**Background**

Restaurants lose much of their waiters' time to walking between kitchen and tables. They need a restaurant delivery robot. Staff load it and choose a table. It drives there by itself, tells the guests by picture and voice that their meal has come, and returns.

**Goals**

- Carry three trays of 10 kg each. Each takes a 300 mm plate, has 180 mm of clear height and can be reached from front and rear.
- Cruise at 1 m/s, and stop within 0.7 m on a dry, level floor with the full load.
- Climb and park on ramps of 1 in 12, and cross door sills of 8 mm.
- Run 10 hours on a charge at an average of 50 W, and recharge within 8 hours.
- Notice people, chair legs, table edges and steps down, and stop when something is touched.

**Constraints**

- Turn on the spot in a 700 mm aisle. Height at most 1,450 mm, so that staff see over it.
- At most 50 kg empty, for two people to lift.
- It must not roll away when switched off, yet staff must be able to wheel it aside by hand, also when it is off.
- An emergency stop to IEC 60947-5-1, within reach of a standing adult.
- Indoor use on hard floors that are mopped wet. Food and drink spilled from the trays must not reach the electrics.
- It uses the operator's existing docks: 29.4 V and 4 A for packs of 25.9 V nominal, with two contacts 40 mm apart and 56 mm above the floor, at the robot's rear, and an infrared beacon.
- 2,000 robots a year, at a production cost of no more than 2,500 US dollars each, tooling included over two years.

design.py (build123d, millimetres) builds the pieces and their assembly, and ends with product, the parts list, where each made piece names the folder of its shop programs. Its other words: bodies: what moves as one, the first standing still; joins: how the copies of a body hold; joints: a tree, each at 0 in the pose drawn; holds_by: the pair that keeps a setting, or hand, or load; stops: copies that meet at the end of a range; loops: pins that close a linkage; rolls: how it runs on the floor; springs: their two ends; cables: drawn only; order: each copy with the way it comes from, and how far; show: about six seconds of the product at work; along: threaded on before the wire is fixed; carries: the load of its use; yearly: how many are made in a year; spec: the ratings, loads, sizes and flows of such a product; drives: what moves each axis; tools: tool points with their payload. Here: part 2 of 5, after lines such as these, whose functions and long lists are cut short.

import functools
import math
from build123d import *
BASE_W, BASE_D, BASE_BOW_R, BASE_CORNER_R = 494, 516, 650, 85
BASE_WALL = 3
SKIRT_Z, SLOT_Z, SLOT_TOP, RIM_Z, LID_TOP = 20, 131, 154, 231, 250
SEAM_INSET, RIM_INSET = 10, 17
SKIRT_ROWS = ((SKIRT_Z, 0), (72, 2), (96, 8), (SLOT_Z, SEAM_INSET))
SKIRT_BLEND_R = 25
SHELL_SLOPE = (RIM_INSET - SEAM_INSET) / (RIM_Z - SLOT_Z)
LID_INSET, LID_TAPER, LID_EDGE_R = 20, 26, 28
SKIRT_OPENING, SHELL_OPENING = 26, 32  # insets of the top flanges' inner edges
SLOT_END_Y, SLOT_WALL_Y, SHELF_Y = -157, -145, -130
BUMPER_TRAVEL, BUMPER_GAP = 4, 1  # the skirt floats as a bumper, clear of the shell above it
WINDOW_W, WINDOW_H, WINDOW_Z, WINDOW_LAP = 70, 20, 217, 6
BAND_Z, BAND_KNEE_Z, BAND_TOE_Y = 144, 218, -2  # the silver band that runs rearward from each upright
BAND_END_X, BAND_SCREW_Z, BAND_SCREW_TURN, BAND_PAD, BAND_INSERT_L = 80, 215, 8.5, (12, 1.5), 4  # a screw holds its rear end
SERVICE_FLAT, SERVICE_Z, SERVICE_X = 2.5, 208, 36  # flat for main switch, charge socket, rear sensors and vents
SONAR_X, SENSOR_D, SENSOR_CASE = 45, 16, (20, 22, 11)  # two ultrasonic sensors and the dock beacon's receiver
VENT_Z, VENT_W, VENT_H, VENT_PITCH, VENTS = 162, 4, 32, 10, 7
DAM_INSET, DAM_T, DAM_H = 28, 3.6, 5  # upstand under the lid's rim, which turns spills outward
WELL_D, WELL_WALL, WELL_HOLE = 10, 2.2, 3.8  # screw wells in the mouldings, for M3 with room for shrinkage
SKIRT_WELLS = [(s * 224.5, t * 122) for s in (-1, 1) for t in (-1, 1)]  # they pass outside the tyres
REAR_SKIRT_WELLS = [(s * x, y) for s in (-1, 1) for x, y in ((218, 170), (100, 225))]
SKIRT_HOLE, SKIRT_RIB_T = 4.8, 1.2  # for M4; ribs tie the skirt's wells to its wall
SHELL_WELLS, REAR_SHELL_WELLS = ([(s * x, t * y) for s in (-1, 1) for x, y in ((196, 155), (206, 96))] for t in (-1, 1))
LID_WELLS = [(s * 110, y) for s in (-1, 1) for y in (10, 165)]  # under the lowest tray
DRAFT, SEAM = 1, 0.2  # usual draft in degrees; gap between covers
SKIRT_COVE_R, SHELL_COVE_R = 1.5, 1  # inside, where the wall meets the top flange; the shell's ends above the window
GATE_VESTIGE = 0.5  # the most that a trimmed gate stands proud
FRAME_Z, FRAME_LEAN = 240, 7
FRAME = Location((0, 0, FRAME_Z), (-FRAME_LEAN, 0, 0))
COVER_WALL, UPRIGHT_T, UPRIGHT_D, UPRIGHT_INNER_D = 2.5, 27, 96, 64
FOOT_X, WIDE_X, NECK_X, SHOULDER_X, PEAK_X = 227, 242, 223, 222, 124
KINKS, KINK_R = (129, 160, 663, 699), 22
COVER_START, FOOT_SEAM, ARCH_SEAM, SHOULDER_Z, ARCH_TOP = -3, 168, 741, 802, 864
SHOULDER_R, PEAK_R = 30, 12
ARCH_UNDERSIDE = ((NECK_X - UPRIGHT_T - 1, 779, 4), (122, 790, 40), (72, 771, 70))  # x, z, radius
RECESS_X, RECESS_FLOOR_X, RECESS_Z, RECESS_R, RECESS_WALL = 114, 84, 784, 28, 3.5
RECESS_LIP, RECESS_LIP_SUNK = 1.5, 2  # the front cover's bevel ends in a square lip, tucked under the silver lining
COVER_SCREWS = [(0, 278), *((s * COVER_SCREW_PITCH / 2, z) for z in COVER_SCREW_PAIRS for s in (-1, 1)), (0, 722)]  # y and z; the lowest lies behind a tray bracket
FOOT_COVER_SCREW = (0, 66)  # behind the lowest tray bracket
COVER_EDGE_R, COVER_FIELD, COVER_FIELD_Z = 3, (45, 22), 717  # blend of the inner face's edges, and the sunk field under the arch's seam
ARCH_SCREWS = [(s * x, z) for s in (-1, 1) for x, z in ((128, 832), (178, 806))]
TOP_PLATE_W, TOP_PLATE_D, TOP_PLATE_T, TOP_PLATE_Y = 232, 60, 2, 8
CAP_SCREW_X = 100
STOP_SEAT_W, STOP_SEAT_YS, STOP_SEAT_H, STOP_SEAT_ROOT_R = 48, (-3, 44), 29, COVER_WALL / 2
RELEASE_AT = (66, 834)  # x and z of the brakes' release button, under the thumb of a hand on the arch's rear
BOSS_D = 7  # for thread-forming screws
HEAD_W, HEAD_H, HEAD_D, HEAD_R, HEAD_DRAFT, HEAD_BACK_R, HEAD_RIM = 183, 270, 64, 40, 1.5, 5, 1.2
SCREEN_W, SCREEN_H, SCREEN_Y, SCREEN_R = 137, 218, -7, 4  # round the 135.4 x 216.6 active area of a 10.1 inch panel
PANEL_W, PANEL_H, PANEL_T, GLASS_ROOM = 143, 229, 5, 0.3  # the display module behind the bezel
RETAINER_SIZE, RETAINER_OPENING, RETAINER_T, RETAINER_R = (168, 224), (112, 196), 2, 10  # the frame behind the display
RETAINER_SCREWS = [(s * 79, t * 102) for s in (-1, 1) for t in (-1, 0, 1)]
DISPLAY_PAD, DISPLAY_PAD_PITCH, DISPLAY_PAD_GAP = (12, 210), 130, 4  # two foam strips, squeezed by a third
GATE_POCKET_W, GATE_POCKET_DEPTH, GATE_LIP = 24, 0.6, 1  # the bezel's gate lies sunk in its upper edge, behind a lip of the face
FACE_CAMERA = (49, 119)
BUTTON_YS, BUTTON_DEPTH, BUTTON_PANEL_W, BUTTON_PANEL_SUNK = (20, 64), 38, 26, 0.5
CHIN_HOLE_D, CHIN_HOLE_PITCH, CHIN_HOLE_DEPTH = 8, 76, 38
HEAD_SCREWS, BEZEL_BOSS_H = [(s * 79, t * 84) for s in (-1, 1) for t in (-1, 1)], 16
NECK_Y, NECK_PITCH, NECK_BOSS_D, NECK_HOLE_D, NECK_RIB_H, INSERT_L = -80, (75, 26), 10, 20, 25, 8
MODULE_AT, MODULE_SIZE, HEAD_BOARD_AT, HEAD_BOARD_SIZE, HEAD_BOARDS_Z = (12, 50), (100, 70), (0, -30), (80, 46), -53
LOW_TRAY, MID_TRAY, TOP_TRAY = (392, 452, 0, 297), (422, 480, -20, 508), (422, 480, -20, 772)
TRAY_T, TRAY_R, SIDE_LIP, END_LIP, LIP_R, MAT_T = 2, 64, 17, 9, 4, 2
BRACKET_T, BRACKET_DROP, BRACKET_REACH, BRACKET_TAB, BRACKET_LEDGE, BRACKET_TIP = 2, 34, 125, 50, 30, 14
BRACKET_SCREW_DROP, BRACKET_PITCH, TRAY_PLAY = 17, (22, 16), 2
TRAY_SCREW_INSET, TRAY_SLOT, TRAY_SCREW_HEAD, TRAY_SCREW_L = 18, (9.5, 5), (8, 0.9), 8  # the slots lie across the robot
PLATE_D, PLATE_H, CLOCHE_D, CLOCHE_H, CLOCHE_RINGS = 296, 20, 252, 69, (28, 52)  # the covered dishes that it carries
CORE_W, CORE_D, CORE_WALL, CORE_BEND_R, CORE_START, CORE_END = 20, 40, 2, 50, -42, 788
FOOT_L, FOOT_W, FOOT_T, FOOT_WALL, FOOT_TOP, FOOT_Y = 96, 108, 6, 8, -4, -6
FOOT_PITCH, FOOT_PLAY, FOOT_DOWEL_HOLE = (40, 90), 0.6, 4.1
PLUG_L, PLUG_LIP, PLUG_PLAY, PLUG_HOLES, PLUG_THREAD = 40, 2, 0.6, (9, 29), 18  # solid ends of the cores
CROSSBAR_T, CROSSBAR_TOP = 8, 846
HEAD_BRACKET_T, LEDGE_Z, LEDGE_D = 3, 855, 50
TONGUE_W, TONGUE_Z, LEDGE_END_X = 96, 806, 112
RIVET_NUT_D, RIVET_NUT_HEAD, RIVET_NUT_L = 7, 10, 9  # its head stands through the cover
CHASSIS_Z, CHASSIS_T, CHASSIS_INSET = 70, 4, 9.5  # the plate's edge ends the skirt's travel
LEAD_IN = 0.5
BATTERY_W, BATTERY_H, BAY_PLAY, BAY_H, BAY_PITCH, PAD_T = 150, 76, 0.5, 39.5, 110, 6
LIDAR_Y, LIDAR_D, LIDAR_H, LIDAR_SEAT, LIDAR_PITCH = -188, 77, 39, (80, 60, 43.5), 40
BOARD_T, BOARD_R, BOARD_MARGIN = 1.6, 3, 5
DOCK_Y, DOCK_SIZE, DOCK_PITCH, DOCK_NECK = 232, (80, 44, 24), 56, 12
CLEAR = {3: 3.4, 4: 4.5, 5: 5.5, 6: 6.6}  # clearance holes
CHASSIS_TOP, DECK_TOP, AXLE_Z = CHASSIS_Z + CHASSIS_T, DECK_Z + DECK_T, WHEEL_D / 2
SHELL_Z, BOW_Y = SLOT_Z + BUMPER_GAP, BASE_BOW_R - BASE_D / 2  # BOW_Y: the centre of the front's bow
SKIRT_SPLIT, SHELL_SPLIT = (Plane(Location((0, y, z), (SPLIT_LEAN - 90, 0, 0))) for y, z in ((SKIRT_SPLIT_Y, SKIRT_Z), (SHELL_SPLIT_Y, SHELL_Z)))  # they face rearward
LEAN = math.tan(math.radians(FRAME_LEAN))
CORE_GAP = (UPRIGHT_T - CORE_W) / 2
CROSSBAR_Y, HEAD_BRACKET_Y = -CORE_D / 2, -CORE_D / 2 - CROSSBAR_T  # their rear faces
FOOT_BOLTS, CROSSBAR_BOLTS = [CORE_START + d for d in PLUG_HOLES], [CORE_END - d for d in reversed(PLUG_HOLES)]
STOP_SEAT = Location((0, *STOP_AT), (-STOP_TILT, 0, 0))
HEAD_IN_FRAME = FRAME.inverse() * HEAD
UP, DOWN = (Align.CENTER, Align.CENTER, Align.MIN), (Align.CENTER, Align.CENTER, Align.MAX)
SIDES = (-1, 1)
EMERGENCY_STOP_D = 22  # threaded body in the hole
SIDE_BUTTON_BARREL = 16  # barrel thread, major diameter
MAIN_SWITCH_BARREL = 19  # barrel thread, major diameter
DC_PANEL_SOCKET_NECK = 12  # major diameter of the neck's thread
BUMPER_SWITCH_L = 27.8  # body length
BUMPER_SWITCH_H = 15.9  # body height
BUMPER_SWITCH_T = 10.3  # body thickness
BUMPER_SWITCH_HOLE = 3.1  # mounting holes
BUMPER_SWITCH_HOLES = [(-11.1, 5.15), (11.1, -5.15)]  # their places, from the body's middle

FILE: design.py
BUMPER_SWITCH_PLUNGER = 6.3  # plunger's place along the body, from its middle
BUMPER_SWITCH_FREE = 10.75  # plunger's top above the body's middle, free
BUMPER_SWITCH_TAB = 4.8  # width of the push-on terminals
BUMPER_SWITCH_TAB_T = 0.5  # terminals' thickness
BUMPER_SWITCH_TAB_L = 8  # terminals' length
BUMPER_SWITCH_COMMON = -9  # common terminal's place along the body
BUMPER_SWITCH_POLES = (4.5, -1.5)  # places of the normally closed and the normally open terminal, across the body
BUMPER_SWITCH_HINGE = (-11.5, 8.2)  # lever's hinge, from the body's middle
BUMPER_SWITCH_TILT = 6.89  # lever's slope when free
BUMPER_SWITCH_LEVER = 50  # lever's length from its hinge to its tip


def make_bumper_switch_body():
    mid = BUMPER_SWITCH_T / 2
    with BuildPart() as body:
        Box(BUMPER_SWITCH_L, BUMPER_SWITCH_H, BUMPER_SWITCH_T, align=UP)
        fillet(body.edges().filter_by(Axis.Z), 1)
        with Locations(*[(*BUMPER_SWITCH_HINGE, z) for z in (1.2, BUMPER_SWITCH_T - 1.2)]):
            Box(3, 2, 2.4)  # ears that hold the lever's pin
        with Locations((*BUMPER_SWITCH_HINGE, mid)):
            Cylinder(0.8, BUMPER_SWITCH_T - 2, mode=Mode.SUBTRACT)
        with Locations(BUMPER_SWITCH_HOLES):
            Hole(BUMPER_SWITCH_HOLE / 2)
        with Locations(Location((BUMPER_SWITCH_PLUNGER, BUMPER_SWITCH_H / 2, mid), (90, 0, 0))):
            Cylinder(2, 12, mode=Mode.SUBTRACT)
        with Locations((BUMPER_SWITCH_COMMON, -BUMPER_SWITCH_H / 2 - BUMPER_SWITCH_TAB_L / 2 + 0.5, mid)):
            Box(BUMPER_SWITCH_TAB_T, BUMPER_SWITCH_TAB_L + 1, BUMPER_SWITCH_TAB)
        with Locations(*[(BUMPER_SWITCH_L / 2 + BUMPER_SWITCH_TAB_L / 2 - 0.5, y, mid) for y in BUMPER_SWITCH_POLES]):
            Box(BUMPER_SWITCH_TAB_L + 1, BUMPER_SWITCH_TAB_T, BUMPER_SWITCH_TAB)
    return body.part


def make_bumper_switch_lever():
    mid = BUMPER_SWITCH_T / 2
    with BuildPart() as lever:
        with Locations(Location((*BUMPER_SWITCH_HINGE, mid), (0, 0, BUMPER_SWITCH_TILT))):
            Cylinder(0.7, BUMPER_SWITCH_T - 2.2)  # the pin that it swings on
            with Locations((BUMPER_SWITCH_LEVER / 2, 0.65, 0)):
                Box(BUMPER_SWITCH_LEVER, 0.5, 4.4)
        with Locations(Location((BUMPER_SWITCH_PLUNGER, BUMPER_SWITCH_FREE + 0.1, mid), (90, 0, 0))):
            Cylinder(1.5, 4, align=UP)  # the plunger, which goes down with the lever
    return lever.part


MOUNT_D = 15  # diameter
MOUNT_H = 15  # height over the plates
MOUNT_THREAD = 4  # thread, major diameter
MOUNT_PLATE = 1.5  # thickness of the plates
MOUNT_NUT = 4  # depth of the tapped hole in each plate


def make_mount_plate():
    with BuildPart() as plate:
        Cylinder(MOUNT_D / 2 - 0.3, MOUNT_PLATE, align=UP)
        Cylinder(0.78 * MOUNT_THREAD, MOUNT_NUT + 1, align=UP)  # a closed bush, riveted in the plate and buried in the rubber
        Cylinder(MOUNT_THREAD / 2, MOUNT_NUT, align=UP, mode=Mode.SUBTRACT)
    return plate.part


def make_mount_rubber():
    with BuildPart() as rubber:
        with Locations((0, 0, MOUNT_H / 2)):
            Cylinder(MOUNT_D / 2, MOUNT_H - 2 * MOUNT_PLATE)
        with Locations((0, 0, 0), (0, 0, MOUNT_H)):
            Cylinder(0.78 * MOUNT_THREAD + 0.02, 2 * MOUNT_NUT + 2.04, mode=Mode.SUBTRACT)
    return rubber.part


ROOF_POST_M = 3  # thread, major diameter
ROOF_POST_L = 30  # length
ROOF_POST_AF = 5.5  # width across flats
ROOF_POST_DEPTH = 8  # thread depth from each end


def make_roof_post():
    with BuildPart() as standoff:
        Cylinder(0.59 * ROOF_POST_AF, ROOF_POST_L, align=UP)
        chamfer(standoff.edges().filter_by(GeomType.CIRCLE), 0.08 * ROOF_POST_AF)  # turned ends, which cut the hexagon's corners
        with BuildSketch():
            RegularPolygon(ROOF_POST_AF / 2, 6, major_radius=False, rotation=30)
        extrude(amount=ROOF_POST_L, mode=Mode.INTERSECT)
        with Locations((0, 0, 0), (0, 0, ROOF_POST_L - ROOF_POST_DEPTH)):
            Cylinder(ROOF_POST_M / 2, ROOF_POST_DEPTH, align=UP, mode=Mode.SUBTRACT)  # threads, at their major diameter
    return standoff.part


USB_SHELL = (8.25, 2.4, 6.65)  # USB-C: width, height, length in front of the grip
USB_GRIP = (12, 6.4, 22)  # width, height, length with the strain relief
USB_RELIEF = 9  # length of the strain relief
USB_CABLE = 4  # cable diameter


def make_lidar_plug():
    wide, high, long = USB_GRIP
    with BuildPart() as plug:
        Box(wide, high, long - USB_RELIEF, align=DOWN)
        fillet(plug.edges().filter_by(Axis.Z), 0.3 * high)
        with Locations((0, 0, -long)):
            Cone(USB_CABLE / 2 + 0.4, USB_CABLE / 2 + 1, USB_RELIEF, align=UP)
        with BuildSketch():
            SlotOverall(*USB_SHELL[:2])
        extrude(amount=USB_SHELL[2])
    return plug.part


# ---------------------------------------------------------------- shared features
def outline(corners):
    """A closed outline through corners (x, y) or (x, y, radius)."""
    points = [c[:2] for c in corners]
    if sum(a[0] * b[1] - b[0] * a[1] for a, b in zip(points, points[1:] + points[:1])) < 0:
        points.reverse()
    with BuildSketch() as shape:
        Polygon(*points, align=None)
        for x, y, radius in (c for c in corners if len(c) == 3):
            fillet(shape.vertices().sort_by_distance((x, y, 0))[0], radius)
    return shape.sketch


def both_sides(corners):
    """The corners of the right half, followed by their mirror images."""
    return [*corners, *((-c[0], *c[1:]) for c in reversed(corners))]


def shifted(corners, distance):
    """An open run of corners, moved square to its left."""
    ways = [(Vector(*b[:2]) - Vector(*a[:2])).normalized() for a, b in zip(corners, corners[1:])]
    moved = []
    for corner, a, b in zip(corners, ways[:1] + ways, ways + ways[-1:]):
        mitre = (a + b) * (distance / (1 + a.dot(b)))
        moved.append((corner[0] - mitre.Y, corner[1] + mitre.X, *corner[2:]))
    return moved


def grid(pitch_x, pitch_y, at=(0, 0)):
    return [(at[0] + s * pitch_x / 2, at[1] + t * pitch_y / 2) for s in SIDES for t in SIDES]


def board_holes(size, at=(0, 0)):
    return grid(size[0] - 2 * BOARD_MARGIN, size[1] - 2 * BOARD_MARGIN, at)


def prism(sketch, plane, start, end):
    """A sketch drawn out along a plane's normal."""
    with BuildPart() as solid:
        with BuildSketch(plane.offset(start)):
            add(sketch)
        extrude(amount=end - start)
    return solid.part


def peg(d, tip, root, draft=DRAFT / 2):
    """A drafted boss or core pin along z, d across at its tip."""
    with BuildPart() as solid:
        with BuildSketch(Plane.XZ):
            add(outline([(0, tip), (d / 2, tip), (d / 2 + abs(root - tip) * math.tan(math.radians(draft)), root), (0, root)]))
        revolve(axis=Axis.Z)
    return solid.part


# ---------------------------------------------------------------- base shells
@functools.cache
def base_plan(inset):
    """Straight sides, bowed front and rear, round corners."""
    with BuildSketch() as plan:
        Rectangle(BASE_W - 2 * inset, 2 * BASE_D)
        for side in SIDES:
            with Locations((0, side * BOW_Y)):
                Circle(BASE_BOW_R - inset, mode=Mode.INTERSECT)
        fillet(plan.vertices(), BASE_CORNER_R - inset)
    return plan.sketch


@functools.cache
def skirt_body(depth):
    """The skirt as a solid, or what lies depth under its skin."""
    with BuildPart() as body:
        for (low, inset), (high, next_inset) in zip(SKIRT_ROWS, SKIRT_ROWS[1:]):
            add(tapered(inset + depth, low, high, (next_inset - inset) / (high - low)))
        for z, _ in SKIRT_ROWS[1:-1]:
            fillet(body.edges().filter_by_position(Axis.Z, z - 0.1, z + 0.1), SKIRT_BLEND_R)
        if depth:
            split(bisect_by=Plane.XY.offset(SLOT_Z - depth), keep=Keep.BOTTOM)
    return body.part


def tapered(inset, low, high, slope):
    """The base's plan, narrowing upward."""
    with BuildPart() as body:
        add(prism(base_plan(inset), Plane.XY, low, high))
        draft(body.faces().filter_by(Plane.XY, reverse=True), Plane.XY.offset(low), math.degrees(math.atan(slope)))
    return body.part


def service_plane(z):
    """The flat on the upper shell's rear, at a height."""
    return Plane((0, BASE_D / 2 - SEAM_INSET - SERVICE_FLAT - (z - SLOT_Z) * SHELL_SLOPE, z), (-1, 0, 0), (0, 1, SHELL_SLOPE))


def shell_body(depth, top):
    """The upper shell as a solid, or what lies depth under its skin."""
    with BuildPart() as body:
        add(tapered(SEAM_INSET + depth, SLOT_Z, top, SHELL_SLOPE))
        split(bisect_by=service_plane(SLOT_Z).offset(-depth), keep=Keep.BOTTOM)
    return body.part


def frame_y(z, across=0):
    """Where the leaning frame's middle plane, or one beside it, passes a height."""
    return (z - FRAME_Z) * LEAN + across / math.cos(math.radians(FRAME_LEAN))


def band_zone(grow):
    """The two places that the silver bands take on the shell, widening upward."""
    knee, top = frame_y(BAND_KNEE_Z, -UPRIGHT_D / 2), RIM_Z + 10
    edge = shifted([(knee - 1, top), (knee, BAND_KNEE_Z, 12), (BAND_TOE_Y, BAND_Z, 20), (BASE_D / 2, BAND_Z)], -grow)
    with BuildPart() as zone:
        add(prism(outline([*edge, (BASE_D / 2, top)]), Plane.YZ, 0, BASE_W / 2))
        split(bisect_by=Plane((BAND_END_X - grow, 0, BAND_Z), z_dir=(1, 0, math.tan(math.radians(DRAFT)))))
        mirror(about=Plane.YZ)
    return zone.part


def flange_opening(inset, wells, ear):
    """The opening inside a shell's top flange, which leaves an ear of that width round each screw well."""
    with BuildSketch() as opening:
        add(base_plan(inset))
        with Locations(toward_wall(wells)):
            SlotCenterToCenter(4 * WELL_D, ear, mode=Mode.SUBTRACT)
    return opening.sketch


def toward_wall(wells):
    """The middle of a rib or ear that runs from each well to the nearest wall."""
    return [Location((x, y), math.degrees(math.atan2(y, 0) if abs(y) > abs(x) else math.atan2(0, x))) * Pos(2 * WELL_D, 0) for x, y in wells]


def dock_notch():
    half = DOCK_SIZE[0] / 2 + 1
    return prism(outline(both_sides([(half + 4, SKIRT_Z - 5), (half, CHASSIS_Z - 2, 3)])), Plane.XZ, -BASE_D, -DOCK_Y)


def lidar_slot():
    return prism(outline([(-BASE_D, SLOT_Z - 5), (SLOT_END_Y + 3, SLOT_Z - 5), (SLOT_END_Y, SLOT_TOP, 5), (-BASE_D, SLOT_TOP)]), Plane.YZ, -BASE_W, BASE_W)


MOUNT_TOP = CHASSIS_TOP + MOUNT_H


def skirt_ribs(wells):
    with BuildPart() as ribs:
        with BuildSketch(Plane.XY.offset(MOUNT_TOP + BASE_WALL)):
            with Locations(toward_wall(wells)):
                Rectangle(4 * WELL_D, SKIRT_RIB_T)
        extrude(amount=SLOT_Z - MOUNT_TOP, taper=-DRAFT / 2)
        add(skirt_body(BASE_WALL / 2), mode=Mode.INTERSECT)
    return ribs.part


def skirt_opening(wells):
    """What stays in front is the floor of the lidar slot, whose notch lets the skirt slide past the lidar."""
    with BuildSketch() as opening:
        add(flange_opening(SKIRT_OPENING, wells, WELL_D + 3 * WELL_WALL))
        with Locations((0, SHELF_Y)):
            Rectangle(BASE_W, 2 * BASE_D, align=(Align.CENTER, Align.MIN), mode=Mode.INTERSECT)
        SlotCenterPoint((0, SHELF_Y), (0, LIDAR_Y), LIDAR_D + 2 * (BUMPER_TRAVEL + BUMPER_GAP))
    return opening.sketch


def coved(room, radius):
    """The room inside a shell, rounded where the wall meets the top flange."""
    with BuildPart() as rounded:
        add(room)
        fillet(rounded.edges().group_by(Axis.Z)[-1], radius)
    return rounded.part


@functools.cache
def skirt_skin():
    with BuildPart() as skin:
        add(skirt_body(0))
        fillet(skin.edges().group_by(Axis.Z)[-1], 1.5)
        add(coved(skirt_body(BASE_WALL), SKIRT_COVE_R), mode=Mode.SUBTRACT)
    return skin.part


def skirt_moulding(wells, seam, keep):
    with BuildPart() as skirt:
        add(skirt_skin())
        split(bisect_by=seam, keep=keep)
        add(prism(skirt_opening(wells), Plane.XY, SLOT_Z - BASE_WALL, SLOT_Z), mode=Mode.SUBTRACT)
        add(skirt_ribs(wells))
        with Locations(wells):
            add(peg(WELL_D + 2 * WELL_WALL, MOUNT_TOP, SLOT_Z - 1, DRAFT))
            add(peg(WELL_D, MOUNT_TOP + BASE_WALL, SLOT_Z, DRAFT), mode=Mode.SUBTRACT)
            Cylinder(SKIRT_HOLE / 2, SLOT_Z, align=UP, mode=Mode.SUBTRACT)
    return skirt.part


def make_skirt():
    return skirt_moulding(SKIRT_WELLS, SKIRT_SPLIT, Keep.BOTTOM)


def make_rear_skirt():
    with BuildPart() as skirt:
        add(skirt_moulding(REAR_SKIRT_WELLS, SKIRT_SPLIT.offset(BUMPER_TRAVEL), Keep.TOP))
        add(dock_notch(), mode=Mode.SUBTRACT)
    return skirt.part


def window_hole(play=0, lap=0):
    with BuildSketch() as hole:
        with Locations((0, WINDOW_Z)):
            SlotOverall(WINDOW_W + 2 * (lap - play), WINDOW_H - 2 * play)
    return prism(hole.sketch, Plane.XZ, BASE_D / 2 - RIM_INSET - 3 * BASE_WALL, BASE_D)


def service_holes():
    with BuildSketch() as holes:
        with Locations((-SERVICE_X, SERVICE_Z)):
            Circle(MAIN_SWITCH_BARREL / 2 + 0.25)
        with Locations((SERVICE_X, SERVICE_Z)):
            Circle(DC_PANEL_SOCKET_NECK / 2 + 0.25)
        with Locations((0, SERVICE_Z), (-SONAR_X, VENT_Z), (SONAR_X, VENT_Z)):
            Circle(SENSOR_D / 2 + 0.3)
        with Locations((0, VENT_Z)), GridLocations(VENT_PITCH, 0, VENTS, 1):
            SlotOverall(VENT_H, VENT_W, rotation=90)
    return prism(holes.sketch, Plane.XZ, -BASE_D, RIM_INSET + 3 * BASE_WALL - BASE_D / 2)


def dam():
    slope = math.tan(math.radians(3 * DRAFT))
    with BuildPart() as wall:
        add(tapered(DAM_INSET, RIM_Z, RIM_Z + DAM_H, slope))
        add(prism(base_plan(DAM_INSET - BASE_WALL), Plane.XY, RIM_Z - 1, RIM_Z))
        fillet(wall.faces().filter_by(Plane.XY).sort_by(Axis.Z)[1].inner_wires()[0].edges(), BASE_WALL / 2)  # its root on the flange
        add(prism(base_plan(DAM_INSET + DAM_T), Plane.XY, RIM_Z - 1, RIM_Z), mode=Mode.SUBTRACT)
        add(tapered(DAM_INSET + DAM_T, RIM_Z, RIM_Z + DAM_H, -slope), mode=Mode.SUBTRACT)
        with BuildSketch(Plane.XY.offset(RIM_Z - 1)):
            Rectangle(BASE_W, FOOT_W + 22)
        extrude(amount=DAM_H + 1, taper=-3 * DRAFT, mode=Mode.SUBTRACT)
    return wall.part


BAND_SUNK = COVER_WALL + SEAM / 2


@functools.cache
def shell_skin():
    with BuildPart() as skin:
        add(shell_body(0, RIM_Z))
        fillet(skin.edges().group_by(Axis.Z)[-1], 1.5)
        backing = band_zone(BASE_WALL) - shell_body(BAND_SUNK + BASE_WALL, RIM_Z + 20)
        add(coved(shell_body(BASE_WALL, RIM_Z - BASE_WALL), SHELL_COVE_R) - backing, mode=Mode.SUBTRACT)
        add(band_zone(2 * SEAM) - shell_body(BAND_SUNK, RIM_Z + 20), mode=Mode.SUBTRACT)  # the silver bands are let in
        split(bisect_by=Plane.XY.offset(SHELL_Z))
    return skin.part


def shell_moulding(wells, seam, keep):
    with BuildPart() as shell:
        add(shell_skin())
        with BuildSketch(Plane.XY.offset(RIM_Z)):
            add(flange_opening(SHELL_OPENING, wells, 2.2 * WELL_D))
            Rectangle(2 * (BASE_W / 2 - RIM_INSET - BAND_SUNK - BASE_WALL), FOOT_W + 20)  # the uprights' feet pass here
        extrude(amount=-BASE_WALL, mode=Mode.SUBTRACT)
        add(dam())
        split(bisect_by=seam, keep=keep)
        with Locations(wells):
            add(peg(WELL_D + 2 * WELL_WALL, DECK_TOP, RIM_Z - 1, DRAFT))
            add(peg(WELL_D, DECK_TOP + BASE_WALL, RIM_Z, DRAFT), mode=Mode.SUBTRACT)
            Cylinder(WELL_HOLE / 2, RIM_Z, align=UP, mode=Mode.SUBTRACT)
    return shell.part


def make_upper_shell():
    with BuildPart() as shell:
        add(shell_moulding(SHELL_WELLS, SHELL_SPLIT.offset(-SEAM), Keep.BOTTOM))
        add([lidar_slot(), window_hole()], mode=Mode.SUBTRACT)
    return shell.part


def band_screw(side, depth=0):
    """Where a screw holds the rear end of a silver band, or depth under it; z points outward."""
    radius = BASE_BOW_R - SEAM_INSET - (BAND_SCREW_Z - SLOT_Z) * SHELL_SLOPE
    return Location((0, -BOW_Y), -side * BAND_SCREW_TURN) * Plane((0, radius, BAND_SCREW_Z), (-1, 0, 0), (0, 1, SHELL_SLOPE)).offset(-depth).location


def rear_shell_moulding():
    (width, thick), inside, x = BAND_PAD, BAND_SUNK + BASE_WALL, band_screw(1).position.X
    with BuildPart() as shell:
        pad = outline([(x + across, z) for across, z in both_sides([(width / 2, BAND_SCREW_Z - width / 2), (width / 2 + 1, RIM_Z - 1)])])
        add(prism(pad, Plane.XZ, -BASE_D, 0) & shell_body(inside - 1, RIM_Z))  # it thickens the wall round an insert
        add(shell_body(inside + thick, RIM_Z), mode=Mode.SUBTRACT)
        mirror(about=Plane.YZ)
        add(shell_moulding(REAR_SHELL_WELLS, SHELL_SPLIT.offset(SEAM), Keep.TOP))
        add(service_holes(), mode=Mode.SUBTRACT)
    return shell.part


def make_rear_shell():
    with BuildPart() as shell:
        add(rear_shell_moulding())
        with Locations([band_screw(side) for side in SIDES]):
            Hole(INSERT_D[3] / 2, 3 * BASE_WALL)
    return shell.part


def make_camera_window():
    with BuildPart() as window:
        add(window_hole(SEAM / 2) & shell_body(1.4, RIM_Z))
        add(window_hole(SEAM / 2, WINDOW_LAP) & shell_body(BASE_WALL + 0.05, RIM_Z))  # ears, bonded behind the wall
        add(shell_body(BASE_WALL + 1.2, RIM_Z), mode=Mode.SUBTRACT)
    return window.part


def lid_body(depth):
    with BuildPart() as body:
        add(tapered(LID_INSET + depth, RIM_Z, LID_TOP - depth, math.tan(math.radians(LID_TAPER))))
        fillet(body.edges().group_by(Axis.Z)[-1], LID_EDGE_R - depth)
    return body.part


def lid_notches():
    inner, wide, narrow = NECK_X - UPRIGHT_T - 1, UPRIGHT_D / 2 + 1.5, UPRIGHT_INNER_D / 2 + 2
    with BuildPart() as notches:
        with BuildSketch(Plane.XY.offset(RIM_Z - 1)):
            add(outline([(inner, -narrow), (NECK_X - 3, -wide), (WIDE_X, -wide), (WIDE_X, wide), (NECK_X - 3, wide), (inner, narrow)]))
        extrude(amount=LID_TOP - RIM_Z + 2, taper=-DRAFT)
        mirror(about=Plane.YZ)
    return notches.part


def make_lid():
    with BuildPart() as lid:
        add(lid_body(0))
        add(lid_body(BASE_WALL), mode=Mode.SUBTRACT)
        with BuildSketch(Plane.XY.offset(LID_TOP - BASE_WALL)):  # ribs
            with GridLocations(80, 0, 3, 1):
                Rectangle(1.8, 380)
        extrude(amount=-7, taper=DRAFT)
        with Locations(LID_WELLS):
            add(peg(WELL_D + 2 * WELL_WALL, DECK_TOP, LID_TOP - 1, DRAFT))
            add(peg(WELL_D, DECK_TOP + BASE_WALL, LID_TOP, DRAFT), mode=Mode.SUBTRACT)
            Cylinder(WELL_HOLE / 2, LID_TOP, align=UP, mode=Mode.SUBTRACT)
        add(lid_notches(), mode=Mode.SUBTRACT)
    return lid.part


def make_well_plug():
    with BuildPart() as plug:
        Cylinder(7.5, 1.2, align=UP)
        fillet(plug.edges().group_by(Axis.Z)[-1], 0.8)
        Cone(5.9, 6.15, 7, align=DOWN)
    return plug.part


# ---------------------------------------------------------------- covers of the uprights
def upright_line(depth):
    """The right upright's outer edge from the foot to the shoulder, or a line depth inside it."""
    kinks = [(x, z, KINK_R) for x, z in zip((FOOT_X, WIDE_X, WIDE_X, NECK_X), KINKS)]
    return shifted([(FOOT_X, 2 * CORE_START), *kinks, (SHOULDER_X, SHOULDER_Z)], depth)


def upright_face(z, depth):
    """A plane on a straight of the right upright, depth under its outer face, facing inward."""
    line = upright_line(0)
    a, b = next((a, b) for a, b in zip(line, line[1:]) if z < b[1])
    slope = (b[0] - a[0]) / (b[1] - a[1])
    return Plane((a[0] + (z - a[1]) * slope, 0, z), (0, 1, 0), (-1, 0, slope)).offset(depth)


def upright_strip(outer, inner):
    return outline(upright_line(outer) + upright_line(inner)[::-1])


def upright_body(depth):
    """The upright's trapezoid section along its kinked line, or what lies depth under its black faces."""
    slope = (UPRIGHT_D - UPRIGHT_INNER_D) / 2 / UPRIGHT_T
    wide = UPRIGHT_D / 2 - depth * math.hypot(1, slope)
    deep = UPRIGHT_T - depth
    with BuildPart() as body:
        for y, inner in ((-wide, 0), (deep * slope - wide, deep), (wide - deep * slope, deep), (wide, 0)):
            with BuildSketch(Plane.XZ.offset(y)):
                add(upright_strip(-COVER_WALL, inner))
        loft(ruled=True)
    return body.part


def bracket_level(tray):
    """How far up the frame a tray's bracket is screwed on."""
    return (tray[3] - BRACKET_SCREW_DROP - FRAME_Z) / math.cos(math.radians(FRAME_LEAN))


def screw_axis(at, depth):
    """A cover screw runs level, the way that the covers leave their moulds."""
    y, z = at
    return Plane(upright_face(z, 0).origin + (0, y, 0), (0, 1, 0), (-1, 0, 0)).offset(depth)


def cover_boss(at):
    """A boss that reaches from a silver cover through the core to its far wall."""
    length = UPRIGHT_T - CORE_GAP - CORE_WALL
    with BuildPart() as boss:
        with Locations(screw_axis(at, 0)):
            add(peg(BOSS_D - 1, length + 1, COVER_WALL / 2))
            add(peg(2.2, COVER_WALL, length + 1), mode=Mode.SUBTRACT)
        split(bisect_by=upright_face(at[1], length), keep=Keep.BOTTOM)
    return boss.part


def blended_upright(depth, radius):
    """The upright's body, with both edges of its inner face rounded."""
    with BuildPart() as body:
        add(upright_body(depth))
        inner_faces = body.faces().filter_by_position(Axis.Y, -1, 1).filter_by(lambda face: face.normal_at().X < -0.5)
        fillet(inner_faces.edges().filter_by(lambda edge: abs(edge.center().Y) > 1), radius)
    return body.part


def make_inner_cover():
    with BuildPart() as cover:
        add(blended_upright(0, COVER_EDGE_R))
        add(blended_upright(COVER_WALL, COVER_WALL / 2), mode=Mode.SUBTRACT)
        Box(3 * WIDE_X, UPRIGHT_D - 2 * COVER_WALL, 3 * ARCH_SEAM, mode=Mode.INTERSECT)  # a land on each rim
        add(prism(upright_strip(-2 * COVER_WALL, COVER_WALL), Plane.XZ, -UPRIGHT_D, UPRIGHT_D), mode=Mode.SUBTRACT)
        split(bisect_by=Plane(Location((FOOT_X, 0, COVER_START), (0, DRAFT, 0))))
        split(bisect_by=Plane(Location((NECK_X, 0, ARCH_SEAM), (0, -DRAFT, 0))), keep=Keep.BOTTOM)
        for y, z in (FOOT_COVER_SCREW, *COVER_SCREWS):
            with Locations(upright_face(z, UPRIGHT_T)), Locations((y, 0)):
                Cylinder(5, CORE_GAP, align=DOWN)  # pad that bears on the core
            with Locations(screw_axis((y, z), UPRIGHT_T)):
                CounterSinkHole(CLEAR[3] / 2, 3.4, CORE_GAP + 1, 90)
        with BuildSketch(upright_face(COVER_FIELD_Z, UPRIGHT_T - SEAM)):
            RectangleRounded(*COVER_FIELD, 3)
        extrude(amount=COVER_WALL, mode=Mode.SUBTRACT)
        for tray in (LOW_TRAY, MID_TRAY, TOP_TRAY):
            with Locations(upright_face(bracket_level(tray), UPRIGHT_T)), Locations(grid(*BRACKET_PITCH)):
                Hole(RIVET_NUT_HEAD / 2 + 0.5, CORE_GAP)
    return cover.part


def make_outer_cover():
    with BuildPart() as cover:
        add(prism(upright_strip(0, COVER_WALL), Plane.XZ, -UPRIGHT_D / 2, UPRIGHT_D / 2))
        split(bisect_by=Plane.XY.offset(FOOT_SEAM + SEAM))
        split(bisect_by=Plane.XY.offset(ARCH_SEAM - SEAM), keep=Keep.BOTTOM)
        with BuildSketch(upright_face((KINKS[1] + KINKS[2]) / 2, COVER_WALL)):  # ribs that straddle the core
            with GridLocations(CORE_D + 2, 0, 2, 1):
                Rectangle(1.4, KINKS[2] - KINKS[1] - 60)
        extrude(amount=4, taper=DRAFT)
        add([cover_boss(at) for at in COVER_SCREWS])
    return cover.part


FLARE_Z = RIM_Z + (BASE_W / 2 - RIM_INSET - FOOT_X) / SHELL_SLOPE  # where the upright runs into the slope of the base's side


def foot_cover_moulding(side):
    front, rear = -UPRIGHT_D / 2, UPRIGHT_D / 2
    side_view = [(frame_y(FLARE_Z, front), FLARE_Z), (frame_y(BAND_KNEE_Z, front), BAND_KNEE_Z, 20), (BAND_TOE_Y, BAND_Z, 20), (BASE_D / 2, BAND_Z),
                 (BASE_D / 2, RIM_Z), (frame_y(RIM_Z, rear), RIM_Z, 14), (frame_y(FLARE_Z, rear), FLARE_Z)]
    with BuildPart() as cover:
        add(FRAME * prism(upright_strip(0, COVER_WALL), Plane.XZ, front, rear))
        split(bisect_by=Plane(FRAME).offset(FOOT_SEAM - SEAM), keep=Keep.BOTTOM)
        split(bisect_by=Plane.XY.offset(FLARE_Z))
        add((shell_body(0, FLARE_Z) - shell_body(COVER_WALL, FLARE_Z)) & prism(outline(side_view), Plane.YZ, BAND_END_X, BASE_W / 2))
        add(FRAME * cover_boss(FOOT_COVER_SCREW))
        if side < 0:
            mirror(about=Plane.YZ, mode=Mode.REPLACE)
    return cover.part


def drilled_foot_cover(side):
    with BuildPart() as cover:
        add(foot_cover_moulding(side))
        with Locations(band_screw(side)):
            Hole(WELL_HOLE / 2, 2 * COVER_WALL)
    return cover.part


def make_left_foot_cover():
    return drilled_foot_cover(-1)


def make_right_foot_cover():
    return drilled_foot_cover(1)


# ---------------------------------------------------------------- arch
def arch_outline(depth):
    return outline(shifted(both_sides([(NECK_X, KINKS[3]), (SHOULDER_X, SHOULDER_Z, SHOULDER_R - depth), (PEAK_X, ARCH_TOP, PEAK_R - depth)]), depth))

def recess_outline(grow):
    """The U in which the head sits."""
    return outline(shifted(both_sides([(RECESS_X + 3, ARCH_TOP + 8), (RECESS_FLOOR_X, RECESS_Z, RECESS_R + grow)]), grow))


def recess(grow, back, radius=0):
    with BuildPart() as room:
        add(prism(recess_outline(grow), Plane.XZ, 0, 2 * UPRIGHT_D))
        split(bisect_by=Plane(HEAD_IN_FRAME).offset(-HEAD_D - 0.5 - back))
        if radius:  # behind the head
            fillet(room.faces().sort_by(Axis.Y)[-1].edges(), radius)
    return room.part


def neck_holes():
    """Where the head's bosses and cables pass the back of the recess."""
    with BuildPart() as holes:
        for x, y, d in [(0, NECK_Y, NECK_HOLE_D), *((*p, NECK_BOSS_D + 2) for p in grid(*NECK_PITCH, (0, NECK_Y)))]:
            with Locations(Plane((HEAD_IN_FRAME * Pos(x, y, -HEAD_D - 2 * COVER_WALL)).position, z_dir=(0, -1, 0))):
                Cylinder(d / 2, 6 * COVER_WALL, align=UP)
    return holes.part


def stop_seat(depth):
    """The wedge behind the head that carries the stop button, or what lies depth under its skin."""
    front, rear = STOP_SEAT_YS
    with BuildPart() as seat:
        with BuildSketch(Plane.XY.offset(ARCH_TOP - COVER_WALL)):
            with Locations((0, (front + rear) / 2)):
                RectangleRounded(STOP_SEAT_W - 2 * depth, rear - front - 2 * depth, 6 - depth)
        extrude(amount=STOP_SEAT_H + COVER_WALL - depth, taper=DRAFT)
        split(bisect_by=Plane(STOP_SEAT).offset(-depth), keep=Keep.BOTTOM)
        if depth:
            fillet(seat.edges().filter_by(lambda edge: edge.bounding_box().min.Z > ARCH_TOP), STOP_SEAT_ROOT_R)
    return seat.part


def under_cap():
    """The room under the cap, rounded where the recess meets the top."""
    with BuildPart() as room:
        add(prism(arch_outline(COVER_WALL), Plane.XZ, -UPRIGHT_D, UPRIGHT_D))
        add(recess(RECESS_WALL, COVER_WALL), mode=Mode.SUBTRACT)
        fillet(room.edges().group_by(Axis.Z)[-1].filter_by_position(Axis.Y, 1 - UPRIGHT_D, -1), COVER_WALL / 2)
    return room.part


def arch_cap_moulding():
    lean = (ARCH_TOP - SHOULDER_Z) * math.tan(math.radians(0.6))  # below the shoulders the parting crosses the edges, which stand square there
    with BuildPart() as cap:
        add(prism(arch_outline(0), Plane.XZ, -UPRIGHT_D, UPRIGHT_D))
        add(prism(outline(both_sides([(UPRIGHT_D / 2, ARCH_SEAM + SEAM), (UPRIGHT_D / 2, SHOULDER_Z), (UPRIGHT_D / 2 - lean, ARCH_TOP + 1)])), Plane.YZ, -WIDE_X, WIDE_X), mode=Mode.INTERSECT)
        add(recess(0, 0, COVER_WALL / 2), mode=Mode.SUBTRACT)
        fillet([cap.edges().sort_by_distance((s * RECESS_X, 6 - UPRIGHT_D / 2, ARCH_TOP))[0] for s in SIDES], 6)
        add(under_cap(), mode=Mode.SUBTRACT)
        add(neck_holes(), mode=Mode.SUBTRACT)
        with Locations([(s * CAP_SCREW_X, TOP_PLATE_Y) for s in SIDES]):  # wells under the top plate
            add(peg(WELL_D + 2 * WELL_WALL, LEDGE_Z, ARCH_TOP - 1, DRAFT))
            add(peg(WELL_D, LEDGE_Z + BASE_WALL, ARCH_TOP, DRAFT), mode=Mode.SUBTRACT)
        with BuildSketch(Plane.XY.offset(ARCH_TOP)):
            with Locations([(s * CAP_SCREW_X, TOP_PLATE_Y) for s in SIDES]):
                Circle(WELL_HOLE / 2)
        extrude(amount=LEDGE_Z - ARCH_TOP, mode=Mode.SUBTRACT)
        add(stop_seat(0))
        top = cap.faces().filter_by(Plane.XY).filter_by_position(Axis.Z, ARCH_TOP - 1, ARCH_TOP + 1)[0]
        fillet(top.inner_wires().sort_by(SortBy.LENGTH)[-1].edges(), STOP_SEAT_ROOT_R)  # the seat takes the blow of a palm
        add(stop_seat(COVER_WALL), mode=Mode.SUBTRACT)
    return cap.part


STOP_HOLE = EMERGENCY_STOP_D + 0.5  # IEC 60947-5-1


def make_arch_cap():
    with BuildPart() as cap:
        add(arch_cap_moulding())
        with Locations(STOP_SEAT):
            Hole(STOP_HOLE / 2, 2 * COVER_WALL)
    return cap.part


def arch_opening(depth, radius=0):
    """The air under the arch's front half and before its bevelled face, grown by depth; radius rounds the crease between the two."""
    low, crease = KINKS[3], UPRIGHT_INNER_D / 2 - 0.7 * depth
    under = [(NECK_X - UPRIGHT_T, low), *ARCH_UNDERSIDE]
    edge = [(NECK_X, low), (SHOULDER_X, SHOULDER_Z, SHOULDER_R), (PEAK_X - 7, ARCH_TOP + 4, 6), (RECESS_FLOOR_X, RECESS_Z, RECESS_R)]
    with BuildPart() as air:
        for y, corners, grow in ((-1, under, depth - 0.4), (crease, under, depth), (UPRIGHT_D / 2 - 0.7 * depth, edge, depth)):
            with BuildSketch(Plane.XZ.offset(y)):
                add(outline(shifted(both_sides(corners), -grow)))
        loft(ruled=True)
        if radius:
            fillet(air.edges().filter_by_position(Axis.Y, -crease - 0.1, 0.1 - crease).filter_by_position(Axis.Z, low + depth, ARCH_TOP), radius)
    return air.part


ARCH_FACE = UPRIGHT_D / 2 - 2  # the flat of the black covers lies just behind the silver edge
ARCH_END = ARCH_SEAM + GATE_VESTIGE  # their legs are gated on the ends


@functools.cache
def arch_room(depth):
    """What lies deeper than depth inside the arch's front half."""
    with BuildPart() as room:
        add(prism(arch_outline(1), Plane.XZ, 0, ARCH_FACE - depth))
        split(bisect_by=Plane.XY.offset(ARCH_SEAM - 10))
        add(arch_opening(depth, depth / 2), mode=Mode.SUBTRACT)
    return room.part


@functools.cache
def arch_half():
    with BuildPart() as half:
        add(prism(arch_outline(COVER_WALL + SEAM), Plane.XZ, SEAM / 2, ARCH_FACE))
        split(bisect_by=Plane.XY.offset(ARCH_END))
        add([arch_opening(0), arch_room(COVER_WALL)], mode=Mode.SUBTRACT)
    return half.part


def arch_pegs(d, tip, root):
    with BuildPart() as pegs:
        with Locations(Plane.XZ), Locations(ARCH_SCREWS):
            add(peg(d, tip, root))
    return pegs.part


def make_arch_front_cover():
    tip = CROSSBAR_T - CROSSBAR_Y
    with BuildPart() as cover:
        add(arch_half())
        lip = prism(recess_outline(RECESS_WALL + SEAM + RECESS_LIP), Plane.XZ, UPRIGHT_INNER_D / 2, ARCH_FACE - RECESS_LIP_SUNK)
        add(lip & arch_opening(COVER_WALL / 2))
        add(prism(recess_outline(RECESS_WALL + SEAM), Plane.XZ, UPRIGHT_INNER_D / 2, UPRIGHT_D), mode=Mode.SUBTRACT)
        add(arch_pegs(BOSS_D, tip, UPRIGHT_D / 2) & arch_room(COVER_WALL / 2))
        add(arch_pegs(2.6, ARCH_FACE, tip) & arch_room(COVER_WALL), mode=Mode.SUBTRACT)
    return cover.part


def make_arch_rear_cover():
    """Drawn facing forward like the front cover, and fitted turned round."""
    with BuildPart() as cover:
        add(arch_half())
        inside_flat = cover.faces().filter_by(Plane.XZ).sort_by(Axis.Y)[1]
        fillet(inside_flat.edges().filter_by_position(Axis.X, -RECESS_X, RECESS_X).filter_by_position(Axis.Z, 0, CROSSBAR_TOP), COVER_WALL / 2)
        add(arch_pegs(8 + 2 * WELL_WALL, CROSSBAR_Y, UPRIGHT_D / 2) - arch_opening(COVER_WALL / 2) & prism(arch_outline(0), Plane.XZ, CROSSBAR_Y, ARCH_FACE - 1))
        wells = cover.faces(Select.LAST).filter_by(GeomType.CONE)
        fillet(wells.edges().filter_by(lambda edge: edge.bounding_box().max.Y < -UPRIGHT_INNER_D / 2), COVER_WALL / 2)
        add(arch_pegs(8, CROSSBAR_Y + COVER_WALL, UPRIGHT_D / 2), mode=Mode.SUBTRACT)
        add(arch_pegs(4, CROSSBAR_Y - 1, 0), mode=Mode.SUBTRACT)
        with Locations(Plane.XZ.offset(ARCH_FACE)), Locations((-RELEASE_AT[0], RELEASE_AT[1])):
            Hole(SIDE_BUTTON_BARREL / 2 + 0.1, COVER_WALL)
    return cover.part


def make_top_plate():
    gap = STOP_SEAT_ROOT_R + SEAM
    with BuildPart() as plate:
        with BuildSketch():
            with Locations((0, TOP_PLATE_Y)):
                RectangleRounded(TOP_PLATE_W, TOP_PLATE_D, 8)
            with Locations((0, STOP_SEAT_YS[0] - gap)):  # notch round the stop button's seat
                RectangleRounded(STOP_SEAT_W + 2 * gap, TOP_PLATE_D, 6 + gap, align=(Align.CENTER, Align.MIN), mode=Mode.SUBTRACT)
        extrude(amount=TOP_PLATE_T)
    return plate.part


# ---------------------------------------------------------------- head
# The head bracket's tongue is bent back to lie parallel to the screen; this is its rear face, in the head's z.
TONGUE_BACK = (HEAD_IN_FRAME.inverse() * Pos(0, HEAD_BRACKET_Y + HEAD_BRACKET_T, TONGUE_Z)).position.Z + HEAD_BRACKET_T
TONGUE_FRONT = TONGUE_BACK + HEAD_BRACKET_T


def head_body(depth):
    with BuildPart() as body:
        with BuildSketch():
            RectangleRounded(HEAD_W - 2 * depth, HEAD_H - 2 * depth, HEAD_R - depth)
        extrude(amount=depth - HEAD_D)
        draft(body.faces().filter_by(Plane.XY, reverse=True), Plane.XY, -HEAD_DRAFT)
        fillet(body.edges().group_by(Axis.Z)[0], HEAD_BACK_R - depth)
    return body.part


def button_seat(y):
    slope = math.tan(math.radians(HEAD_DRAFT))
    return Plane((BUTTON_DEPTH * slope - HEAD_W / 2, y, -BUTTON_DEPTH), (0, 1, 0), (-1, 0, -slope)).offset(-BUTTON_PANEL_SUNK)


def button_panel():
    """The sunk panel on the head's side, with the holes for its two buttons."""
    lower, upper = BUTTON_YS
    with BuildPart() as panel:
        with BuildSketch(button_seat((lower + upper) / 2)):
            SlotCenterToCenter(upper - lower, BUTTON_PANEL_W)
        extrude(amount=COVER_WALL, taper=-10)
        with Locations([button_seat(y) for y in BUTTON_YS]):
            Cylinder(SIDE_BUTTON_BARREL / 2 + 0.1, 2 * (COVER_WALL - BUTTON_PANEL_SUNK))
    return panel.part


def chin_holes():
    with BuildPart() as holes:
        with Locations(Plane.XZ.offset(HEAD_H / 2)), Locations((0, -CHIN_HOLE_DEPTH)), GridLocations(CHIN_HOLE_PITCH, 0, 2, 1):
            Cylinder(CHIN_HOLE_D / 2, 4 * COVER_WALL)
    return holes.part


def make_head_housing():
    floor = COVER_WALL - HEAD_D
    with BuildPart() as housing:
        add(head_body(0))
        add(head_body(COVER_WALL), mode=Mode.SUBTRACT)
        with BuildSketch():  # rebate for the bezel
            RectangleRounded(HEAD_W - 2 * HEAD_RIM, HEAD_H - 2 * HEAD_RIM, HEAD_R - HEAD_RIM)
        extrude(amount=-COVER_WALL, mode=Mode.SUBTRACT)
        with BuildSketch(Plane.XY.offset(floor)):  # ribs that tie the screw wells to the wall
            with Locations([(x + math.copysign(5, x), y) for x, y in HEAD_SCREWS]):
                Rectangle(10.6, 2)
        extrude(amount=-floor - BEZEL_BOSS_H - 6, taper=DRAFT / 2)
        for y in (NECK_Y + s * (NECK_PITCH[1] + NECK_BOSS_D) / 2 for s in SIDES):  # ribs that lead the neck's load into the side walls
            rib = outline([(y + across, z) for across, z in both_sides([(1, floor - 1), (0.7, floor + NECK_RIB_H)])])
            add(prism(rib, Plane.YZ, -HEAD_W, HEAD_W) & head_body(COVER_WALL / 2))
        with Locations(HEAD_SCREWS):
            add(peg(11, -BEZEL_BOSS_H, floor - 1))
            add(peg(7.4, -BEZEL_BOSS_H - COVER_WALL, -HEAD_D), mode=Mode.SUBTRACT)
            Cylinder(2, HEAD_D, align=DOWN, mode=Mode.SUBTRACT)
        with Locations(board_holes(MODULE_SIZE, MODULE_AT) + board_holes(HEAD_BOARD_SIZE, HEAD_BOARD_AT)):
            add(peg(BOSS_D - 1, HEAD_BOARDS_Z, floor - 1))
            add(peg(2.2, floor - 0.4, HEAD_BOARDS_Z), mode=Mode.SUBTRACT)
        with Locations(grid(*NECK_PITCH, (0, NECK_Y))):  # bosses with inserts, which reach the head bracket
            add(peg(NECK_BOSS_D, TONGUE_FRONT, 1 - HEAD_D))
            Cylinder(2.5, 2 * HEAD_D, align=DOWN, mode=Mode.SUBTRACT)
            add(peg(5.4, TONGUE_FRONT + INSERT_L, floor), mode=Mode.SUBTRACT)
        with BuildSketch(Plane.XY.offset(floor)):  # cable way and vents
            with Locations((0, NECK_Y)):
                Circle(NECK_HOLE_D / 2)
            with Locations((0, MODULE_AT[1])), GridLocations(VENT_PITCH, 0, 5, 1):
                SlotOverall(VENT_H, VENT_W - 1, rotation=90)
        extrude(amount=-COVER_WALL, mode=Mode.SUBTRACT)
        add([button_panel(), chin_holes()], mode=Mode.SUBTRACT)
    return housing.part


RETAINER_Z = -COVER_WALL - PANEL_T - DISPLAY_PAD_GAP  # its front face


def make_bezel():
    inset = HEAD_RIM + SEAM
    with BuildPart() as bezel:
        with BuildSketch():
            RectangleRounded(HEAD_W - 2 * inset, HEAD_H - 2 * inset, HEAD_R - inset)
            with Locations((0, SCREEN_Y)):
                RectangleRounded(SCREEN_W, SCREEN_H, SCREEN_R, mode=Mode.SUBTRACT)
            with Locations(FACE_CAMERA):
                Circle(2.6, mode=Mode.SUBTRACT)
        extrude(amount=-COVER_WALL)
        with BuildSketch(Plane.XY.offset(-GATE_LIP)):  # pocket for the gate
            with Locations((0, HEAD_H / 2 - inset)):
                SlotOverall(GATE_POCKET_W, 2 * GATE_POCKET_DEPTH)
        extrude(amount=-COVER_WALL, mode=Mode.SUBTRACT)
        with BuildSketch(Plane.XY.offset(-COVER_WALL)):  # ribs beside the display
            with Locations((0, SCREEN_Y)), GridLocations(PANEL_W + 3.5, 0, 2, 1):
                Rectangle(1.4, 140)
        extrude(amount=-4, taper=DRAFT)
        with Locations(HEAD_SCREWS):
            add(peg(BOSS_D, -BEZEL_BOSS_H, -1))
            add(peg(2.7, -COVER_WALL - 0.5, -BEZEL_BOSS_H), mode=Mode.SUBTRACT)
        with Locations(RETAINER_SCREWS):
            add(peg(BOSS_D - 0.5, RETAINER_Z, -1))
            add(peg(2.2, -COVER_WALL, RETAINER_Z), mode=Mode.SUBTRACT)
    return bezel.part


def make_display_retainer():
    with BuildPart() as retainer:
        with BuildSketch():
            RectangleRounded(*RETAINER_SIZE, RETAINER_R)
            RectangleRounded(*RETAINER_OPENING, RETAINER_R, mode=Mode.SUBTRACT)
            with Locations([(x + math.copysign(BOSS_D / 2, x), y) for x, y in HEAD_SCREWS]):  # notches round the bezel's long bosses
                SlotCenterToCenter(BOSS_D, BOSS_D + 2, mode=Mode.SUBTRACT)
            with Locations(RETAINER_SCREWS):
                Circle(CLEAR[3] / 2, mode=Mode.SUBTRACT)
        extrude(amount=RETAINER_T)
    return retainer.part


def make_display_pad():
    with BuildPart() as pad:
        with BuildSketch():
            RectangleRounded(*DISPLAY_PAD, 3)
        extrude(amount=PAD_T)
    return pad.part


def make_display():
    with BuildPart() as display:
        with BuildSketch():
            RectangleRounded(SCREEN_W - 2 * GLASS_ROOM, SCREEN_H - 2 * GLASS_ROOM, SCREEN_R - GLASS_ROOM)
        extrude(amount=-COVER_WALL)
        with Locations((0, 0, -COVER_WALL)):
            Box(PANEL_W, PANEL_H, PANEL_T, align=DOWN)
            Box(24, 6, PANEL_T + 2, align=DOWN)  # socket for the flat cable
    return display.part


# ---------------------------------------------------------------- trays
def flange(root, width, thickness, leg, angle=90):
    """A bend of one thickness' radius and the leg behind it. root lies on the inner face where the bend starts: x along it, y outward, z to the side that it folds to."""
    hinge = Axis((0, 0, thickness), (1, 0, 0))
    with BuildPart() as bent:
        with BuildSketch(Plane.XZ):
            Rectangle(width, thickness, align=(Align.CENTER, Align.MAX))
        revolve(axis=hinge, revolution_arc=angle)
        add(prism(leg, Plane.XY, -thickness, 0).rotate(hinge, angle))
    return root * bent.part


def leg(width, length, corner, holes=()):
    """The flat of a flange, with holes (x, y, diameter)."""
    with BuildSketch() as flat:
        add(outline(both_sides([(width / 2, 0), (width / 2, length, corner)])))
        for x, y, d in holes:
            with Locations((x, y)):
                Circle(d / 2, mode=Mode.SUBTRACT)
    return flat.sketch


def bracket_tabs(tray):
    """y of the two tabs that a tray lies on. Both upper trays have their screws in the same places."""
    middle = frame_y((LOW_TRAY if tray == LOW_TRAY else MID_TRAY)[3] - BRACKET_SCREW_DROP)
    return [middle + s * (BRACKET_REACH - BRACKET_TAB / 2) for s in SIDES]


def tray_screws(tray):
    return [(s * (tray[0] / 2 - TRAY_SCREW_INSET), y - tray[2]) for s in SIDES for y in bracket_tabs(tray)]


def folded_tray(tray):
    width, depth = tray[0] - 4 * TRAY_T, tray[1] - 4 * TRAY_T
    with BuildPart() as sheet:
        with BuildSketch():
            RectangleRounded(width, depth, TRAY_R)
            with Locations(tray_screws(tray)):  # under the mat
                SlotOverall(*TRAY_SLOT, mode=Mode.SUBTRACT)
        extrude(amount=TRAY_T)
        for turn, reach, length, height in ((0, depth, width, END_LIP), (90, width, depth, SIDE_LIP)):
            lip = flange(Pos(0, reach / 2, TRAY_T), length - 2 * TRAY_R, TRAY_T, leg(length - 2 * TRAY_R, height - 2 * TRAY_T, LIP_R))
            with PolarLocations(0, 2, turn):
                add(lip)
    return sheet.part


def make_upper_tray():
    return folded_tray(MID_TRAY)


def make_low_tray():
    return folded_tray(LOW_TRAY)


def tray_mat(tray):
    with BuildPart() as mat:
        with BuildSketch():
            RectangleRounded(tray[0] - 4 * TRAY_T, tray[1] - 4 * TRAY_T, TRAY_R)
        extrude(amount=MAT_T)
    return mat.part


def make_upper_mat():
    return tray_mat(MID_TRAY)


def make_low_mat():
    return tray_mat(LOW_TRAY)


def gusset(tray):
    """A left tray bracket, lying on its outer face: x runs rearward from the screws, y up from the tray's underside."""
    front, rear = (y - frame_y(tray[3] - BRACKET_SCREW_DROP) for y in bracket_tabs(tray))
    half, root, relief, ear = BRACKET_TAB / 2, -2 * BRACKET_T, 1.5 * BRACKET_T, SIDE_LIP - 1
    with BuildPart() as bracket:
        with BuildSketch():
            add(outline([(front - half, root), (front - half, -BRACKET_TIP, 4), (-UPRIGHT_INNER_D / 2, -BRACKET_DROP, 6), (UPRIGHT_INNER_D / 2, -BRACKET_DROP, 6), (rear + half, -BRACKET_TIP, 4), (rear + half, root),
                         (rear - half, root), (rear - half, root - relief, 1), (rear - half - relief, root - relief, 1), (rear - half - relief, ear, 3),
                         (front + half + relief, ear, 3), (front + half + relief, root - relief, 1), (front + half, root - relief, 1), (front + half, root)]))
            with Locations(Location((0, -BRACKET_SCREW_DROP), -FRAME_LEAN)), Locations(grid(*BRACKET_PITCH)):  # the holes lean like the frame
                Circle(CLEAR[5] / 2, mode=Mode.SUBTRACT)
        extrude(amount=BRACKET_T)
        for x in (front, rear):
            add(flange(Location((x, root, BRACKET_T)), BRACKET_TAB, BRACKET_T, leg(BRACKET_TAB, BRACKET_LEDGE + root, 5, [(0, TRAY_SCREW_INSET + TRAY_PLAY - BRACKET_T, CLINCH_SHANK[4])])))
    return bracket.part


def right_gusset(tray):
    with BuildPart() as bracket:
        add(gusset(tray))
        mirror(about=Plane.YZ, mode=Mode.REPLACE)
    return bracket.part


def make_left_bracket():
    return gusset(MID_TRAY)


def make_right_bracket():
    return right_gusset(MID_TRAY)


def make_left_top_bracket():
    return gusset(TOP_TRAY)


def make_right_top_bracket():
    return right_gusset(TOP_TRAY)


def make_dish():
    r = PLATE_D / 2
    with BuildPart() as dish:
        with BuildSketch(Plane.XZ):
            add(outline([(0, 0), (r - 52, 0, 12), (r - 32, PLATE_H - 7, 8), (r, PLATE_H - 4, 1.5), (r, PLATE_H, 1.5), (r - 16, PLATE_H - 2), (r - 34, PLATE_H - 2, 8), (r - 54, 4, 12), (0, 4)]))
        revolve(axis=Axis.Z)
    return dish.part


def make_cloche():
    r = CLOCHE_D / 2
    skin = [(r, 0), (r, 6), (r - 14, 9, 3), (r - 28, CLOCHE_H, 14), (r - 50, CLOCHE_H), (r - 54, CLOCHE_H - 3), (12, CLOCHE_H - 3)]
    with BuildPart() as cloche:
        with BuildSketch(Plane.XZ):
            add(outline(skin + shifted(skin, 2)[::-1]))
            with Locations([(radius, CLOCHE_H - 3) for radius in CLOCHE_RINGS]):
                Circle(1.2)
        revolve(axis=Axis.Z)
    return cloche.part


# ---------------------------------------------------------------- frame, inside
CORE_X = FOOT_X - UPRIGHT_T / 2
FOOT_MIDDLE = CORE_X + CORE_W / 2 - FOOT_L / 2
FOOT_SCREWS = [p for s in SIDES for p in grid(*FOOT_PITCH, (s * FOOT_MIDDLE, FOOT_Y))]
FOOT_DOWELS = grid(2 * FOOT_MIDDLE, FOOT_PITCH[1], (0, FOOT_Y))


def core_x(z):
    return upright_face(z, UPRIGHT_T / 2).origin.X


def core_line():
    return [(CORE_X, CORE_START), *(c[:2] for c in upright_line(UPRIGHT_T / 2)[1:-1]), (core_x(CORE_END), CORE_END)]


def bracket_seats(depth):
    """The places on the right upright where tray brackets are screwed on."""
    return [upright_face(bracket_level(tray), depth).location * Pos(p) for tray in (LOW_TRAY, MID_TRAY, TOP_TRAY) for p in grid(*BRACKET_PITCH)]


def make_core():
    with BuildPart() as core:
        with BuildLine(Plane.XZ):
            FilletPolyline(*core_line(), radius=CORE_BEND_R)
        with BuildSketch(Plane.XY.offset(CORE_START)):
            with Locations((CORE_X, 0)):
                Rectangle(CORE_W, CORE_D)
                Rectangle(CORE_W - 2 * CORE_WALL, CORE_D - 2 * CORE_WALL, mode=Mode.SUBTRACT)
        sweep()
        with Locations([screw_axis(at, UPRIGHT_T / 2) for at in (FOOT_COVER_SCREW, *COVER_SCREWS)]):
            Cylinder(4, CORE_W, align=DOWN, mode=Mode.SUBTRACT)  # the silver cover's boss passes the outer wall
            Cylinder(CLEAR[3] / 2, CORE_W, align=UP, mode=Mode.SUBTRACT)
        with Locations(bracket_seats(UPRIGHT_T / 2)):
            Cylinder(RIVET_NUT_D / 2, CORE_W, align=UP, mode=Mode.SUBTRACT)
        with BuildSketch(Plane.XZ):
            with Locations([(core_x(z), z) for z in FOOT_BOLTS + CROSSBAR_BOLTS]):
                Circle(CLEAR[6] / 2)
        extrude(amount=CORE_D, both=True, mode=Mode.SUBTRACT)  # through both walls, so that it suits either side
    return core.part


PLUG_D = CORE_D - 2 * CORE_WALL - PLUG_PLAY


def plug_section():
    """The lip lies on the tube's end, at z = 0."""
    half = (CORE_W - PLUG_PLAY) / 2
    return outline(both_sides([(half, -PLUG_LIP, 0.5), (half, 0, 0.5), (half - CORE_WALL, 0), (half - CORE_WALL, PLUG_L, 2)]))


def make_core_plug():
    with BuildPart() as plug:
        with BuildSketch(Plane.XZ):
            add(plug_section())
        extrude(amount=-PLUG_D)
        with Locations(Plane.XZ), Locations([(0, z) for z in PLUG_HOLES]):
            Hole(3, PLUG_THREAD)  # M6
            Hole(2.5)
    return plug.part


def foot_section():
    """A flange with a channel on it that leans like the frame; y and z from the middle of its underside."""
    def leaning(across, up):
        p = (FRAME * Pos(0, across, up)).position
        return p.Y - FOOT_Y, p.Z - DECK_TOP

    def half(s, inner):
        outer = inner + FOOT_WALL
        return [(s * FOOT_W / 2, 0, 0.5), (s * FOOT_W / 2, FOOT_T, 1), (frame_y(DECK_TOP + FOOT_T, s * outer) - FOOT_Y, FOOT_T, 3),
                (*leaning(s * outer, FOOT_TOP), 1), (*leaning(s * inner, FOOT_TOP), 1.5), leaning(s * inner, CORE_START - PLUG_LIP)]

    return outline(half(1, CORE_D / 2 + FOOT_PLAY) + half(-1, CORE_D / 2)[::-1])


def make_foot():
    with BuildPart() as foot:
        with BuildSketch(Plane.YZ):
            add(foot_section())
        extrude(amount=FOOT_L / 2, both=True)
        with Locations(grid(*FOOT_PITCH)):
            Hole(CLEAR[6] / 2)
        with Locations(Rot(180, 0, 0)), GridLocations(0, FOOT_PITCH[1], 1, 2):
            CounterSinkHole(FOOT_DOWEL_HOLE / 2, FOOT_DOWEL_HOLE / 2 + LEAD_IN, FOOT_T, 90)
        with BuildSketch(Pos(0, -FOOT_Y, -DECK_TOP) * FRAME * Plane.XZ.location):  # drilled at both ends, so that it suits either side
            with Locations([(s * (FOOT_L - CORE_W) / 2, z) for s in SIDES for z in FOOT_BOLTS]):
                Circle(CLEAR[6] / 2)
        extrude(amount=CORE_D / 2 + FOOT_WALL + 1, mode=Mode.SUBTRACT)
    return foot.part
